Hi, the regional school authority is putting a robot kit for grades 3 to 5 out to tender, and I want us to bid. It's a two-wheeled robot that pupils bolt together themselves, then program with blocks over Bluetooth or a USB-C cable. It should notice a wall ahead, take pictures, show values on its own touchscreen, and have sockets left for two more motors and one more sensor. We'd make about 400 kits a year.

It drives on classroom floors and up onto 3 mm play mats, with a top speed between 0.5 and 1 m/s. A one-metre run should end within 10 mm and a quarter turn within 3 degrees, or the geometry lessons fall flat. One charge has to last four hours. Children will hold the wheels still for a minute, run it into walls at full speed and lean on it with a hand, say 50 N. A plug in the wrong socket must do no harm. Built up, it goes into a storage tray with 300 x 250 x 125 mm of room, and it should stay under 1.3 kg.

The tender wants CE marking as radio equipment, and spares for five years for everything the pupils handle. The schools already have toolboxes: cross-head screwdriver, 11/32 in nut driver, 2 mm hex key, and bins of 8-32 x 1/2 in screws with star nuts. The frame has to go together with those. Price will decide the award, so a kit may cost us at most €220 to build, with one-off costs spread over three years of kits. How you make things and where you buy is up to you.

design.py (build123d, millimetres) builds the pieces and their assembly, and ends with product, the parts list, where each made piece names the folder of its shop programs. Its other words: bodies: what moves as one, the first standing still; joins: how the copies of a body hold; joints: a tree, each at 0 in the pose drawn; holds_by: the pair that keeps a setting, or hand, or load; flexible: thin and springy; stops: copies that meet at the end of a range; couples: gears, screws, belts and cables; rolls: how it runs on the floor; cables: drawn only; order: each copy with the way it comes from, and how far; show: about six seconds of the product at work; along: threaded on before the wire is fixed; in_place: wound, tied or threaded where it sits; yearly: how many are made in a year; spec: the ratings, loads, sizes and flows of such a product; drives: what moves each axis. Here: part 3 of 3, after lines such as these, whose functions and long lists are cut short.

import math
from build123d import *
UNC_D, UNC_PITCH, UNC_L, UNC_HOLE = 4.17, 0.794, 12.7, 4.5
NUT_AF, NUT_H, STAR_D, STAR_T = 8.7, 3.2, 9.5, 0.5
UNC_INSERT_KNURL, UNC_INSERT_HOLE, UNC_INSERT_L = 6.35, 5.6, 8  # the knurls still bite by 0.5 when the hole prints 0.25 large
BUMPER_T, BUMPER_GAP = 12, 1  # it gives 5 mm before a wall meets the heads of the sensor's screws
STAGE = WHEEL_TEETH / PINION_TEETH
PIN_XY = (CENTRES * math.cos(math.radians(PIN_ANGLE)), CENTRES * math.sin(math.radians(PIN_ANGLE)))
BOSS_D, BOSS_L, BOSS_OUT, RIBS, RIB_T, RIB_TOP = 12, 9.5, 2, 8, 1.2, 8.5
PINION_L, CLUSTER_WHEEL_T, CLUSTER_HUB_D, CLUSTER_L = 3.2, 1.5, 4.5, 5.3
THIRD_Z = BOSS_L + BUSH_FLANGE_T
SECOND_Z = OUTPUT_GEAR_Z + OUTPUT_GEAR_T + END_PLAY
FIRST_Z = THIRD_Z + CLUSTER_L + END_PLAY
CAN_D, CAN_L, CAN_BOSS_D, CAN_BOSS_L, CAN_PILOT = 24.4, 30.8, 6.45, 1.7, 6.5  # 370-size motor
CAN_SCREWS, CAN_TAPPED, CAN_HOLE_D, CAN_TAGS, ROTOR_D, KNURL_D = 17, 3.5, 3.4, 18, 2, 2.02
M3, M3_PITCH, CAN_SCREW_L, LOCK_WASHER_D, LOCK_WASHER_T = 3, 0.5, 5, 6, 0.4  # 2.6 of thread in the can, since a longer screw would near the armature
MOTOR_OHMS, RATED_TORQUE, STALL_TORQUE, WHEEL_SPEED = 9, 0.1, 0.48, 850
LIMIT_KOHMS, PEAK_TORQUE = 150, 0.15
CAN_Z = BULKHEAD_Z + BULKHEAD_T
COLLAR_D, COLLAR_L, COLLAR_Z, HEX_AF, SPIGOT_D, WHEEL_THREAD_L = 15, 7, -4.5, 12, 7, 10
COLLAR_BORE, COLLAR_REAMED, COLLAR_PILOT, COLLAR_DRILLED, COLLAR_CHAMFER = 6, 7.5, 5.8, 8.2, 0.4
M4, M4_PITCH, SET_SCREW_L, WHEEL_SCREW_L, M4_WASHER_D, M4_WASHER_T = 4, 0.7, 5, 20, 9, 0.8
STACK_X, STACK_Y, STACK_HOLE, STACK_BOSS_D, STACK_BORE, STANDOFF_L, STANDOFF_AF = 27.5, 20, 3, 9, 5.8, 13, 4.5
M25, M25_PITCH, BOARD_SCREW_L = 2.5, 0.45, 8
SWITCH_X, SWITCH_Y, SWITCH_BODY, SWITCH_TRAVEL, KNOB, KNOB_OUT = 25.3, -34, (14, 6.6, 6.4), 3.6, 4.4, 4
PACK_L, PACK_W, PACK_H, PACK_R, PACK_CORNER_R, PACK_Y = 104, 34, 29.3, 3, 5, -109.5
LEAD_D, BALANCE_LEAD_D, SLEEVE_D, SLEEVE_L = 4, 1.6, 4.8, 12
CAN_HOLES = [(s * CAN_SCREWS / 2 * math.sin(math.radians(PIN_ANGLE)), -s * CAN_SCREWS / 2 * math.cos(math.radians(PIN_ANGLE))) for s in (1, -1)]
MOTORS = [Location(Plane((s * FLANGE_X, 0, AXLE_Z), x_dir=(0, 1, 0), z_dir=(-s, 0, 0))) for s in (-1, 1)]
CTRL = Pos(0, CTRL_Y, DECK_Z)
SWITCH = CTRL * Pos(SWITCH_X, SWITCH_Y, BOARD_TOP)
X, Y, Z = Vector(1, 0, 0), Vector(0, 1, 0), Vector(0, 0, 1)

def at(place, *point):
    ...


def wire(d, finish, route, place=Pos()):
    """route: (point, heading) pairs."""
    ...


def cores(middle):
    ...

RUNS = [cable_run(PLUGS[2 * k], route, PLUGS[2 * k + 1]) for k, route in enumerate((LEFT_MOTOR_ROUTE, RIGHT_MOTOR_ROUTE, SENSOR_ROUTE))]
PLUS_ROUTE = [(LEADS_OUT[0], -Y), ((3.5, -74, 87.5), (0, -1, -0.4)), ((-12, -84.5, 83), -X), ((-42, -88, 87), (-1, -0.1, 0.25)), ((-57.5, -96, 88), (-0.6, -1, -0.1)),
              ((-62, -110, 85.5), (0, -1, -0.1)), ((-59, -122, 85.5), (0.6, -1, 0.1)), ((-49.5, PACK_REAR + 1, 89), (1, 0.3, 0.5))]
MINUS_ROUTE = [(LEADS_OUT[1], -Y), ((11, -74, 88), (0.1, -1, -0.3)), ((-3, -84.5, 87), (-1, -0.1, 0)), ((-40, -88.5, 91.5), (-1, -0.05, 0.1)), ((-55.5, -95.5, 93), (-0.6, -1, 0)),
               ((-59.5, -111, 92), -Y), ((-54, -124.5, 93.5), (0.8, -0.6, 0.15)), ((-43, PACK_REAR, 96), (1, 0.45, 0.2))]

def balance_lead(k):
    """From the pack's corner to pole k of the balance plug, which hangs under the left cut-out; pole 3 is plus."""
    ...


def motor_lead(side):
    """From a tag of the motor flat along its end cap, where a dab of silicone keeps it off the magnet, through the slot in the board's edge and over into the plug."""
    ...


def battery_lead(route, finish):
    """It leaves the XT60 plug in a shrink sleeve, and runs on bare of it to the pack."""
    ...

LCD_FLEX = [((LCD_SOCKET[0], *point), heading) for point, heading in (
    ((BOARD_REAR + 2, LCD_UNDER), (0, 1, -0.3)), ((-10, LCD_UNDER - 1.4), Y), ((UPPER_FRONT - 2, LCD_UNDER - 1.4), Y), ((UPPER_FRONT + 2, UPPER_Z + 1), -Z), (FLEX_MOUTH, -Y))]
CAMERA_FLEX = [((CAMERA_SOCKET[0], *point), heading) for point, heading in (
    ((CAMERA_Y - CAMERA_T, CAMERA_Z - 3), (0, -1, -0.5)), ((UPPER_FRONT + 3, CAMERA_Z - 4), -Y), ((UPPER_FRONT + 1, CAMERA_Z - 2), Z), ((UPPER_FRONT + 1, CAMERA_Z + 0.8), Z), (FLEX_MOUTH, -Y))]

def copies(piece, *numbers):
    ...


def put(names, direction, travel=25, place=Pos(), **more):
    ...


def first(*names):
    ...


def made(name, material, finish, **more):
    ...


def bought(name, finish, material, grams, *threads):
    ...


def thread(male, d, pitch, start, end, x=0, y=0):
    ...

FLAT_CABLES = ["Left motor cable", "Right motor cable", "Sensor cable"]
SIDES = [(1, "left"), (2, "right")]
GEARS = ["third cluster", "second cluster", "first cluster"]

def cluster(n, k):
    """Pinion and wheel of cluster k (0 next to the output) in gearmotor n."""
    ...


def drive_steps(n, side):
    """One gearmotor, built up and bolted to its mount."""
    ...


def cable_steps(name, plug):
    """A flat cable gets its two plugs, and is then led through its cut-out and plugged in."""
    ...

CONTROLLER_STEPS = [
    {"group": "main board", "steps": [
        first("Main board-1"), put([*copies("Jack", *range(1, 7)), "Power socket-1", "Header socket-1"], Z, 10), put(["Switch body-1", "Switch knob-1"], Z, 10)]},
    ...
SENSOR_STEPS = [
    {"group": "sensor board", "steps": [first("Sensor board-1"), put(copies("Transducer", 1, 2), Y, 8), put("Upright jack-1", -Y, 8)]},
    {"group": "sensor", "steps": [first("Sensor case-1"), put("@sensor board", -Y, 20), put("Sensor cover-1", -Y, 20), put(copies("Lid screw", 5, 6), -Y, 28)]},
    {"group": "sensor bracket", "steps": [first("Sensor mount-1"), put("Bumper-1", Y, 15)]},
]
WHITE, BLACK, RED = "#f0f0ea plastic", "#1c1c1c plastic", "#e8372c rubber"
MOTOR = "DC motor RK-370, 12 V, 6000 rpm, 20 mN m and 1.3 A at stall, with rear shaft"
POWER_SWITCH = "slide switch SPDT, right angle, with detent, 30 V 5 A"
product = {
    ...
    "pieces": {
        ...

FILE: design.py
        **made("Collar", "free-cutting steel 11SMnPb30", "zinc steel", threads=[
            thread(False, M4, M4_PITCH, -COLLAR_DRILLED - WHEEL_THREAD_L, -COLLAR_DRILLED),
            {"male": False, "d": M4, "pitch": M4_PITCH, "from": [COLLAR_D / 2, 0, -COLLAR_L / 2], "to": [COLLAR_BORE / 2, 0, -COLLAR_L / 2]}]),
        **made("Gear case", "ABS", WHITE),
        **made("Motor cover", "ABS", WHITE),
        **made("Motor cap", "PA12", WHITE),
        **made("Motor plate", "aluminium 6061-T6", "aluminium"),
        **made("Output shaft", "steel C45", "steel"),
        **made("Output gear", "steel C45", "steel"),
        **made("Output pinion", "steel C45", "steel"),
        **made("Cluster pinion", "phosphor bronze", "bronze"),
        **made("Cluster wheel", "brass C360", "brass"),
        **made("Motor pinion", "brass C360", "brass"),
        **made("Encoder board", "FR4", "green"),
        **made("Controller base", "PA12", WHITE),
        **made("Controller lid", "PA12", WHITE),
        **made("Main board", "FR4", "green"),
        **made("Display board", "FR4", "green"),
        **made("Sensor case", "PA12", WHITE),
        **made("Sensor cover", "PA12", WHITE),
        **made("Sensor board", "FR4", "green"),
        "Motor can": bought(MOTOR, "zinc steel", "steel", 36, *[thread(False, M3, M3_PITCH, 0, CAN_TAPPED, x, y) for x, y in CAN_HOLES]),
        "Motor rotor": bought(MOTOR, "copper", "steel", 16),
        "Encoder magnet": bought("six-pole encoder magnet 14 x 2.5, rubber-bonded ferrite", "dark grey", "ferrite", 1.4),
        "Bush": bought("flanged sintered bronze bush 6 x 8 x 5, oil filled", "bronze", "sintered bronze", 1),
        "Gear pin": bought("hardened and ground dowel pin 3 x 20, ISO 8734", "steel", "hardened steel", 1.1),
        "Shaft clip": {"bought": "DIN6799 5"},
        "Frame screw": bought("cross-recessed pan head screw 8-32 UNC x 1/2", "zinc steel", "steel", 1.9, thread(True, UNC_D, UNC_PITCH, 0, -UNC_L)),
        "Star nut": bought("star nut (keps nut) 8-32 UNC", "zinc steel", "steel", 1.4, thread(False, UNC_D, UNC_PITCH, 0, STAR_T + NUT_H)),
        "Post insert": bought(f"brass heat-set insert 8-32 UNC x 8, {UNC_INSERT_KNURL} over its knurls, for a {UNC_INSERT_HOLE} hole", "brass", "brass", 0.8,
                              thread(False, UNC_D, UNC_PITCH, 0, -UNC_INSERT_L)),
        "Standoff": bought("brass hexagon standoff M2.5 x 13, tapped through", "brass", "brass", 1.5, thread(False, M25, M25_PITCH, 0, STANDOFF_L)),
        "Wheel screw": bought("cross-recessed pan head screw M4 x 20, with captive washer and nylon locking patch", "zinc steel", "steel", 2.8,
                              thread(True, M4, M4_PITCH, 0, M4_WASHER_T - WHEEL_SCREW_L)),
        "Set screw": bought("hexagon socket set screw M4 x 5, with nylon locking patch", "blackened steel", "steel", 0.3, thread(True, M4, M4_PITCH, 0, -SET_SCREW_L)),
        "Motor screw": bought("cross-recessed pan head screw M3 x 5, with captive toothed washer", "zinc steel", "steel", 0.7, thread(True, M3, M3_PITCH, 0, LOCK_WASHER_T - CAN_SCREW_L)),
        "Board screw": {"bought": "ISO7045 M2.5x8"},
        "Encoder screw": {"bought": "TAPPING 2.2x9.5"},
        "Lid screw": {"bought": "TAPPING 2.2x9.5"},
        "Case screw": {"bought": "TAPPING 2.2x13"},
        "Jack": bought("RJ12 6P6C jack, right angle, latch up, 1.5 A", "black plastic", "PBT", 2.8),
        "Motor jack": bought("RJ12 6P6C jack, right angle, latch down, 1.5 A", "black plastic", "PBT", 2.8),
        "Motor socket": bought("JST PH socket, 2 poles, top entry, 2 A", "white plastic", "PA6", 0.2),
        "Motor plug": bought("JST PH plug, 2 poles, on the motor's leads, 2 A", "white plastic", "PA6", 0.1),
        "Upright jack": bought("RJ12 6P6C jack, top entry, 1.5 A", "black plastic", "PBT", 2.5),
        "Plug": bought("RJ12 6P6C latching plug, crimped on the flat cable", "clear", "PC", 1.1),
        "Power socket": bought("XT60PW-M right-angle board connector with two anchor tabs, 30 A", "#f2a81d plastic", "PA6", 4.5),
        "Power plug": bought("XT60 female connector on the battery's leads, 30 A", "#f2a81d plastic", "PA6", 4),
        "Balance plug": bought("JST XH plug, 4 poles, on the battery's balance leads", "white plastic", "PA6", 0.4),
        "Switch body": bought(POWER_SWITCH, "black plastic", "PA6", 1.2),
        "Switch knob": bought(POWER_SWITCH, "black plastic", "PA6", 0.3),
        "USB socket": bought("USB-C socket, 16 pins", "dark grey", "stainless steel", 0.6),
        "Header socket": bought("pin socket 2 x 10, 2.54 pitch", "black plastic", "PBT", 1.6),
        "Header pins": bought("pin header 2 x 10, 2.54 pitch", "black plastic", "PBT", 1.2),
        "Touchscreen": bought("3.5 inch SPI TFT display with touch glass, 3.3 V 0.3 W", "#3e3f3c plastic", "glass", 32),
        "Screen pad": bought("self-adhesive foam strip 8 x 30 x 4", "black rubber", "foam", 0.2),
        "Bumper": bought(f"self-adhesive cellular rubber {BUMPER_T} thick, cut to shape, 0.08 MPa when squeezed by 42 %", "black rubber", "foam", 3.5),
        "Camera": bought("QVGA camera head (BF3901) with one-bit serial output and flex tail, 2.8 V 0.05 W", "black plastic", "PC", 0.5),
        "Transducer": {**bought("ultrasonic transducer 16 mm, 40 kHz", "aluminium", "aluminium", 2.2), "inside": "black plastic"},
        # The pack's protection board and thermistor lie under its sleeve
        "Battery": bought(f"three-cell lithium polymer battery, 11.1 V 2800 mAh, {PACK_L} x {PACK_W} x {PACK_H}, with protection board and thermistor",
                          "#141414 plastic", "lithium polymer", 216),
        # The three cables are one part, drawn in the three shapes in which it lies
        **{name: {**bought("six-core flat telephone cable, AWG 26, 1.5 A a core", "#c4c6c8 plastic", "PVC", 8), "flexible": True} for name in FLAT_CABLES},
        "Cable tie": {**bought("nylon cable tie 4.8 x 200", "white plastic", "PA6", 1.2), "flexible": True},
    },
    "bodies": {
        "chassis": ["Base plate-1"],
        "switch": ["Switch knob-1"],
        **{f"{side} wheel": [f"{piece}-{n}" for piece in ("Wheel hub", "Tyre", "Wheel screw", "Collar", "Set screw", "Output shaft", "Shaft clip", "Output gear")] for n, side in SIDES},
        **{f"{side} {gear}": cluster(n, k) for n, side in SIDES for k, gear in enumerate(GEARS)},
        **{f"{side} rotor": [f"Motor rotor-{n}", f"Motor pinion-{n}", f"Encoder magnet-{n}"] for n, side in SIDES},
    },
    "joins": [
        *[[f"{a}-{n}", f"{b}-{n}", how] for n, side in SIDES for a, b, how in (
            ("Tyre", "Wheel hub", "overmould"), ("Output gear", "Output shaft", "press"), ("Gear pin", "Gear case", "press"),
            ("Motor pinion", "Motor rotor", "press"), ("Encoder magnet", "Motor rotor", "press"))],
        *[[*cluster(n, k), "press"] for n, side in SIDES for k in range(3)],
        *[[f"Bush-{2 * n - k}", f"Gear case-{n}", "press"] for n, side in SIDES for k in (0, 1)],
        *[[f"{part}-{n}", f"Encoder board-{n}", "solder"] for n, side in SIDES for part in ("Motor jack", "Motor socket")],
        # The inserts are melted in, and the nylon flows into their knurls
        *[[insert, "Controller base-1", "press"] for insert in copies("Post insert", 1, 2, 3, 4)],
        *[[part, "Main board-1", "solder"] for part in copies("Jack", *range(1, 7)) + ["Power socket-1", "Switch body-1", "Header socket-1"]],
        *[[part, "Display board-1", "solder"] for part in ("USB socket-1", "Header pins-1")],
        *[[part, "Sensor board-1", "solder"] for part in ("Transducer-1", "Transducer-2", "Upright jack-1")],
        *[[f"Plug-{k}", jack, "snap"] for k, jack in enumerate(["Jack-1", "Motor jack-1", "Jack-4", "Motor jack-2", "Jack-5", "Upright jack-1"], 1)],
        *[[f"Plug-{2 * k + end}", f"{name}-1", "crimp"] for k, name in enumerate(FLAT_CABLES) for end in (1, 2)],
        ["Touchscreen-1", "Controller lid-1", "glue"],
        ["Camera-1", "Controller lid-1", "glue"],
        ["Bumper-1", "Sensor mount-1", "glue"],
        *[[pad, "Display board-1", "glue"] for pad in copies("Screen pad", 1, 2)],
        # The XT60 and the motors' plugs hold by their spring contacts, and pull out by hand
        ["Power plug-1", "Power socket-1", "press"],
        *[[f"Motor plug-{n}", f"Motor socket-{n}", "press"] for n, side in SIDES],
        ["Cable tie-1", "Battery-1", "tie"],
        ["Cable tie-1", "Base plate-1", "tie"],
    ],
    "joints": [
        *[{"name": f"{side} {name}", "type": "hinge", "on": "chassis", "moves": f"{side} {name}", "at": at(MOTORS[n - 1], *point), "axis": [1, 0, 0]}
          for n, side in SIDES for name, point in (("wheel", (0, 0, BOSS_L / 2)), (GEARS[0], (*PIN_XY, THIRD_Z + PINION_L)), (GEARS[1], (0, 0, SECOND_Z + PINION_L)),
                                                   (GEARS[2], (*PIN_XY, FIRST_Z + PINION_L)), ("rotor", (0, 0, CAN_Z + CAN_L / 2)))],
        {"name": "power switch", "type": "slide", "on": "chassis", "moves": "switch", "at": at(SWITCH, 0, 2, SWITCH_BODY[2] / 2), "axis": [1, 0, 0],
         "range": [0, SWITCH_TRAVEL], "holds_by": ["Switch body-1", "Switch knob-1"]},
    ],
    "stops": [{"joint": "power switch", "at": end, "between": ["Switch knob-1", "Switch body-1"]} for end in (0, SWITCH_TRAVEL)],
    # Four stages of 30 : 12 give 39 : 1
    "couples": [{"follows": f"{side} {follower}", "drive": f"{side} {driver}", "ratio": -STAGE, "between": pair} for n, side in SIDES for follower, driver, pair in (
        (GEARS[0], "wheel", [cluster(n, 0)[0], f"Output gear-{n}"]), (GEARS[1], GEARS[0], [cluster(n, 1)[0], cluster(n, 0)[1]]),
        (GEARS[2], GEARS[1], [cluster(n, 2)[0], cluster(n, 1)[1]]), ("rotor", GEARS[2], [f"Motor pinion-{n}", cluster(n, 2)[1]]))],
    "drives": [{"joint": f"{side} wheel", "by": [f"Motor can-{n}", f"Motor rotor-{n}"], "rated": RATED_TORQUE, "peak": PEAK_TORQUE, "speed": WHEEL_SPEED, "brake": False} for n, side in SIDES],
    "rolls": {"along": [0, 1, 0], "wheels": [[f"{side} wheel", f"Tyre-{n}"] for n, side in SIDES]},
    # Rails: VBAT, 11.1 V 3 A from the pack by XT60, 5 A fuse and slide switch, which cuts the drives; 5 V 2 A from an AP63205; 3.3 V 0.8 A from an AP63203; 2.8 V 0.1 A from an AP2127K.
    # Left motor and encoder: DRV8871 of port B, limited to 0.43 A, by the left flat cable. Right motor and encoder: port C, likewise, by the outer right cable.
    # Pull-downs keep all bridges off in reset. No brakes: the drivers short the windings, which their limit doesn't cover, so the firmware slows by a ramp of 3 m/s2.
    # Ultrasonic unit: 3.3 V and two ESP32-S3 pins of port S1, by the inner right cable. Ports A, D and S2 are spare; S1 and S2 carry nothing on the motor pins.
    # USB: 5 V by a diode into the 5 V rail, and two data lines past an ESD clamp at the socket, by the header.
    # Display: 3.3 V and SPI, by the header and its flex tail. Camera: 2.8 V, I2C, master clock and its own clock, sync and data lines, by the header and its flex tail.
    "cables": [
        *[cores(middle) for middle, beside in RUNS],
        *battery_lead(PLUS_ROUTE, RED),
        *battery_lead(MINUS_ROUTE, "black rubber"),
        *[wire(BALANCE_LEAD_D, finish, balance_lead(k)) for k, finish in enumerate([*["black rubber"] * 3, RED])],
        *[wire(1, finish, motor_lead(side), motor) for motor in MOTORS for side, finish in ((1, "red plastic"), (-1, "black plastic"))],
        wire(0.3, "#c8782a plastic", LCD_FLEX, CTRL),
        wire(0.3, "#c8782a plastic", CAMERA_FLEX, CTRL),
    ],
    "order": [
        *CONTROLLER_STEPS, *SENSOR_STEPS, *drive_steps(*SIDES[0]), *drive_steps(*SIDES[1]),
        first("Base plate-1"),
        put("Skid-1", -Z), put(copies("Frame screw", 1, 2), Z), put(copies("Star nut", 1, 2), -Z, 15),
        put("@sensor bracket", -Z), put(copies("Frame screw", 3, 4), Z), put(copies("Star nut", 3, 4), -Z, 45),
        put("@sensor", Y, 35), put(copies("Frame screw", 9, 10), Y), put(copies("Star nut", 9, 10), -Y),
        put("@left drive", -Z), put("@right drive", -Z), put(copies("Frame screw", 5, 6, 7, 8), Z), put(copies("Star nut", 5, 6, 7, 8), -Z, 55),
        put("@controller", Z), put(copies("Frame screw", 15, 16, 17, 18), -Z, 65),
        put("Battery-1", Z, 30), {"put": ["Cable tie-1"], "in_place": "tied"},
        put("@left wheel", -X), put("Wheel screw-1", -X, 30), put("@right wheel", X), put("Wheel screw-2", X, 30),
        *[step for k, name in enumerate(FLAT_CABLES) for step in cable_steps(name, 2 * k + 1)],
        # Both plugs come with the battery, on its leads, but are listed on their own
        put("Power plug-1", -Y, 12), put("Balance plug-1", -Z, 15),
    ],
    "show": [
        {"move": {"power switch": SWITCH_TRAVEL}, "seconds": 0.5},
        {"move": {"roll": 400}, "seconds": 2},
        {"move": {"roll": -150}, "seconds": 2.5},
        {"move": {"roll": 0}, "seconds": 1},
    ],
    "spec": {"grams": 1100, "volts": 11.1, "watts": 5.5, "run_hours": 4, "loads": [{"joint": f"{side} wheel", "newton_metres": STALL_TORQUE} for n, side in SIDES]},
}
